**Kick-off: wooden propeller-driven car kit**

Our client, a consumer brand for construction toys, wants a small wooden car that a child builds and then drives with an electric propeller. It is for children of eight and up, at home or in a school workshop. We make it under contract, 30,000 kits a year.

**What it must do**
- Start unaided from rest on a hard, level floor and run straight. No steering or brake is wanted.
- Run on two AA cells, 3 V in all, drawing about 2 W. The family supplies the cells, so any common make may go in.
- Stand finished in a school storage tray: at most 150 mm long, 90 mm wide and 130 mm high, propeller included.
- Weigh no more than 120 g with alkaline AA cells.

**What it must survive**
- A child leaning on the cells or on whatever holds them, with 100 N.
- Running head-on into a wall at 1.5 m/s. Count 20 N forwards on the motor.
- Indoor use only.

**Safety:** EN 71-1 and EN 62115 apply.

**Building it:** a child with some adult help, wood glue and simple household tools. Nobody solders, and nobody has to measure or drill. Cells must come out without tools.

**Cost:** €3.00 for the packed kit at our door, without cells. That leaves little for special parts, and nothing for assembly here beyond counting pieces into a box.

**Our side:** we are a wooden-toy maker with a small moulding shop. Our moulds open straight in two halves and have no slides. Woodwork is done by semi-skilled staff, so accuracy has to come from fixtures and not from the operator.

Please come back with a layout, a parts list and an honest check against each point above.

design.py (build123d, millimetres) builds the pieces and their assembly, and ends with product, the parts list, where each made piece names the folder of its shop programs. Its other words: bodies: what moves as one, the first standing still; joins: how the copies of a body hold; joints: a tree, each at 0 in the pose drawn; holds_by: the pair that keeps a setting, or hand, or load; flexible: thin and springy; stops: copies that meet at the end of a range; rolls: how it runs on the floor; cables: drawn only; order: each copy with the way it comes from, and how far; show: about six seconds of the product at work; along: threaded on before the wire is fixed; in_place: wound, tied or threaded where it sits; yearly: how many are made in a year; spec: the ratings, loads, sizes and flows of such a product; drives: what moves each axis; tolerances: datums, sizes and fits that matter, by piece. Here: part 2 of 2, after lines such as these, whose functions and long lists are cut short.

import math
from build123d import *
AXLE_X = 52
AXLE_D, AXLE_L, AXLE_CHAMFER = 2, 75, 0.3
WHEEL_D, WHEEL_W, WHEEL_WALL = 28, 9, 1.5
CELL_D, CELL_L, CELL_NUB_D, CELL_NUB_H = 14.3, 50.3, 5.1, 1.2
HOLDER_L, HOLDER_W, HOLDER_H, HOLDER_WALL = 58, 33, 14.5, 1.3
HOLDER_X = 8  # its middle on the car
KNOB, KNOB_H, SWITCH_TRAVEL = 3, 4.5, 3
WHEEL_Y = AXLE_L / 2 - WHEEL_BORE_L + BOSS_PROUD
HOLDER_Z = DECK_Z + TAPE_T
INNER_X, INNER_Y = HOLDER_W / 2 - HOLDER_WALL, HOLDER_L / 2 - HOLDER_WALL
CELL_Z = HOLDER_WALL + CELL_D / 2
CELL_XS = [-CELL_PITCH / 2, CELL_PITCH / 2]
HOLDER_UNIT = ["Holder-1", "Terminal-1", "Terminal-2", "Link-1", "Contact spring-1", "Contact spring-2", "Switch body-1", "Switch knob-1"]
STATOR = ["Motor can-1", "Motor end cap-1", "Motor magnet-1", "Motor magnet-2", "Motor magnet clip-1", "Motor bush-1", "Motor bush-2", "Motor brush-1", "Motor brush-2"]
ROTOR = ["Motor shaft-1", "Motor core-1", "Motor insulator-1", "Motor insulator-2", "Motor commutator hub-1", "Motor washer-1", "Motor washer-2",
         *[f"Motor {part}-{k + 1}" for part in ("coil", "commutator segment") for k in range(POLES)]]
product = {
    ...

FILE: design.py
    "order": [
        # The frame is glued lying on the table, which levels its sticks and stops the mast's dowel; the mast is set flush with its cross member
        {"put": ["Rail-1"]},
        {"put": ["Dowel-1", "Dowel-3"], "from": [0, 1, 0], "travel": 10},
        {"put": ["Front cross member-1", "Rear cross member-1"], "from": [0, 1, 0], "travel": 15},
        {"put": ["Dowel-2", "Dowel-4"], "from": [0, 1, 0], "travel": 15},
        {"put": ["Rail-2"], "from": [0, 1, 0], "travel": 10},
        {"put": ["Dowel-5"], "from": [0, 0, 1], "travel": 15},
        {"put": ["Mast-1"], "from": [0, 0, 1], "travel": 15},
        {"group": "front axle", "steps": [{"put": ["Wheel-1"]}, {"put": ["Axle-1"], "from": [0, 1, 0], "travel": 10}]},
        {"group": "rear axle", "steps": [{"put": ["Wheel-3"]}, {"put": ["Axle-2"], "from": [0, 1, 0], "travel": 10}]},
        {"put": ["@front axle"], "from": [0, -1, 0], "travel": AXLE_L},
        {"put": ["@rear axle"], "from": [0, -1, 0], "travel": AXLE_L},
        {"put": ["Wheel-2", "Wheel-4"], "from": [0, 1, 0], "travel": 10},
        {"put": ["Holder tape-1", "Holder tape-2"], "from": [0, 0, 1], "travel": 10},
        {"put": HOLDER_UNIT, "from": [0, 0, 1], "travel": 20},
        {"group": "drive", "steps": [{"put": STATOR + ROTOR}, {"put": ["Propeller-1"], "from": [-1, 0, 0], "travel": 10}]},
        {"put": ["Motor tape-1"], "from": [0, 0, 1], "travel": 10},
        {"put": ["@drive"], "from": [0, 0, 1], "travel": 50},
        {"put": ["Cable tie-1"], "in_place": "tied"},
        # A cell goes in tilted, minus end first against its spring
        {"put": ["Cell-1"], "from": [0, 0, 1], "travel": 20},
        {"put": ["Cell-2"], "from": [0, 0, 1], "travel": 20},
    ],
    "show": [
        {"move": {"switch": SWITCH_TRAVEL}, "seconds": 0.6},
        {"move": {"propeller": 720}, "seconds": 1},
        {"move": {"propeller": 5040, "roll": 260}, "seconds": 3.4, "steady": True},
        {"move": {"switch": 0, "propeller": 5400, "roll": 300}, "seconds": 1},
    ],
    # Mass: an estimate, 59 g of kit, with 1 g for the fuse, and two zinc-carbon cells of 15 g.
    "spec": {"size": [2 * AXLE_X + WHEEL_D, 2 * (WHEEL_Y + WHEEL_W), None], "grams": 89, "volts": 3, "watts": 2,
             "loads": [{"on": "Cell-1", "newtons": 100, "way": [0, 0, -1], "at": [HOLDER_X + CELL_XS[1], 0, HOLDER_Z + CELL_Z + CELL_D / 2]},  # a child leans on the cells
                       {"on": "Holder-1", "newtons": 100, "way": [0, 0, -1], "at": [HOLDER_X, INNER_Y + HOLDER_WALL / 2, HOLDER_Z + HOLDER_H]},  # or on an end wall
                       {"on": "Motor can-1", "newtons": 20, "way": [1, 0, 0]}]},  # the motor's inertia when the car meets a wall at 1.5 m/s
}
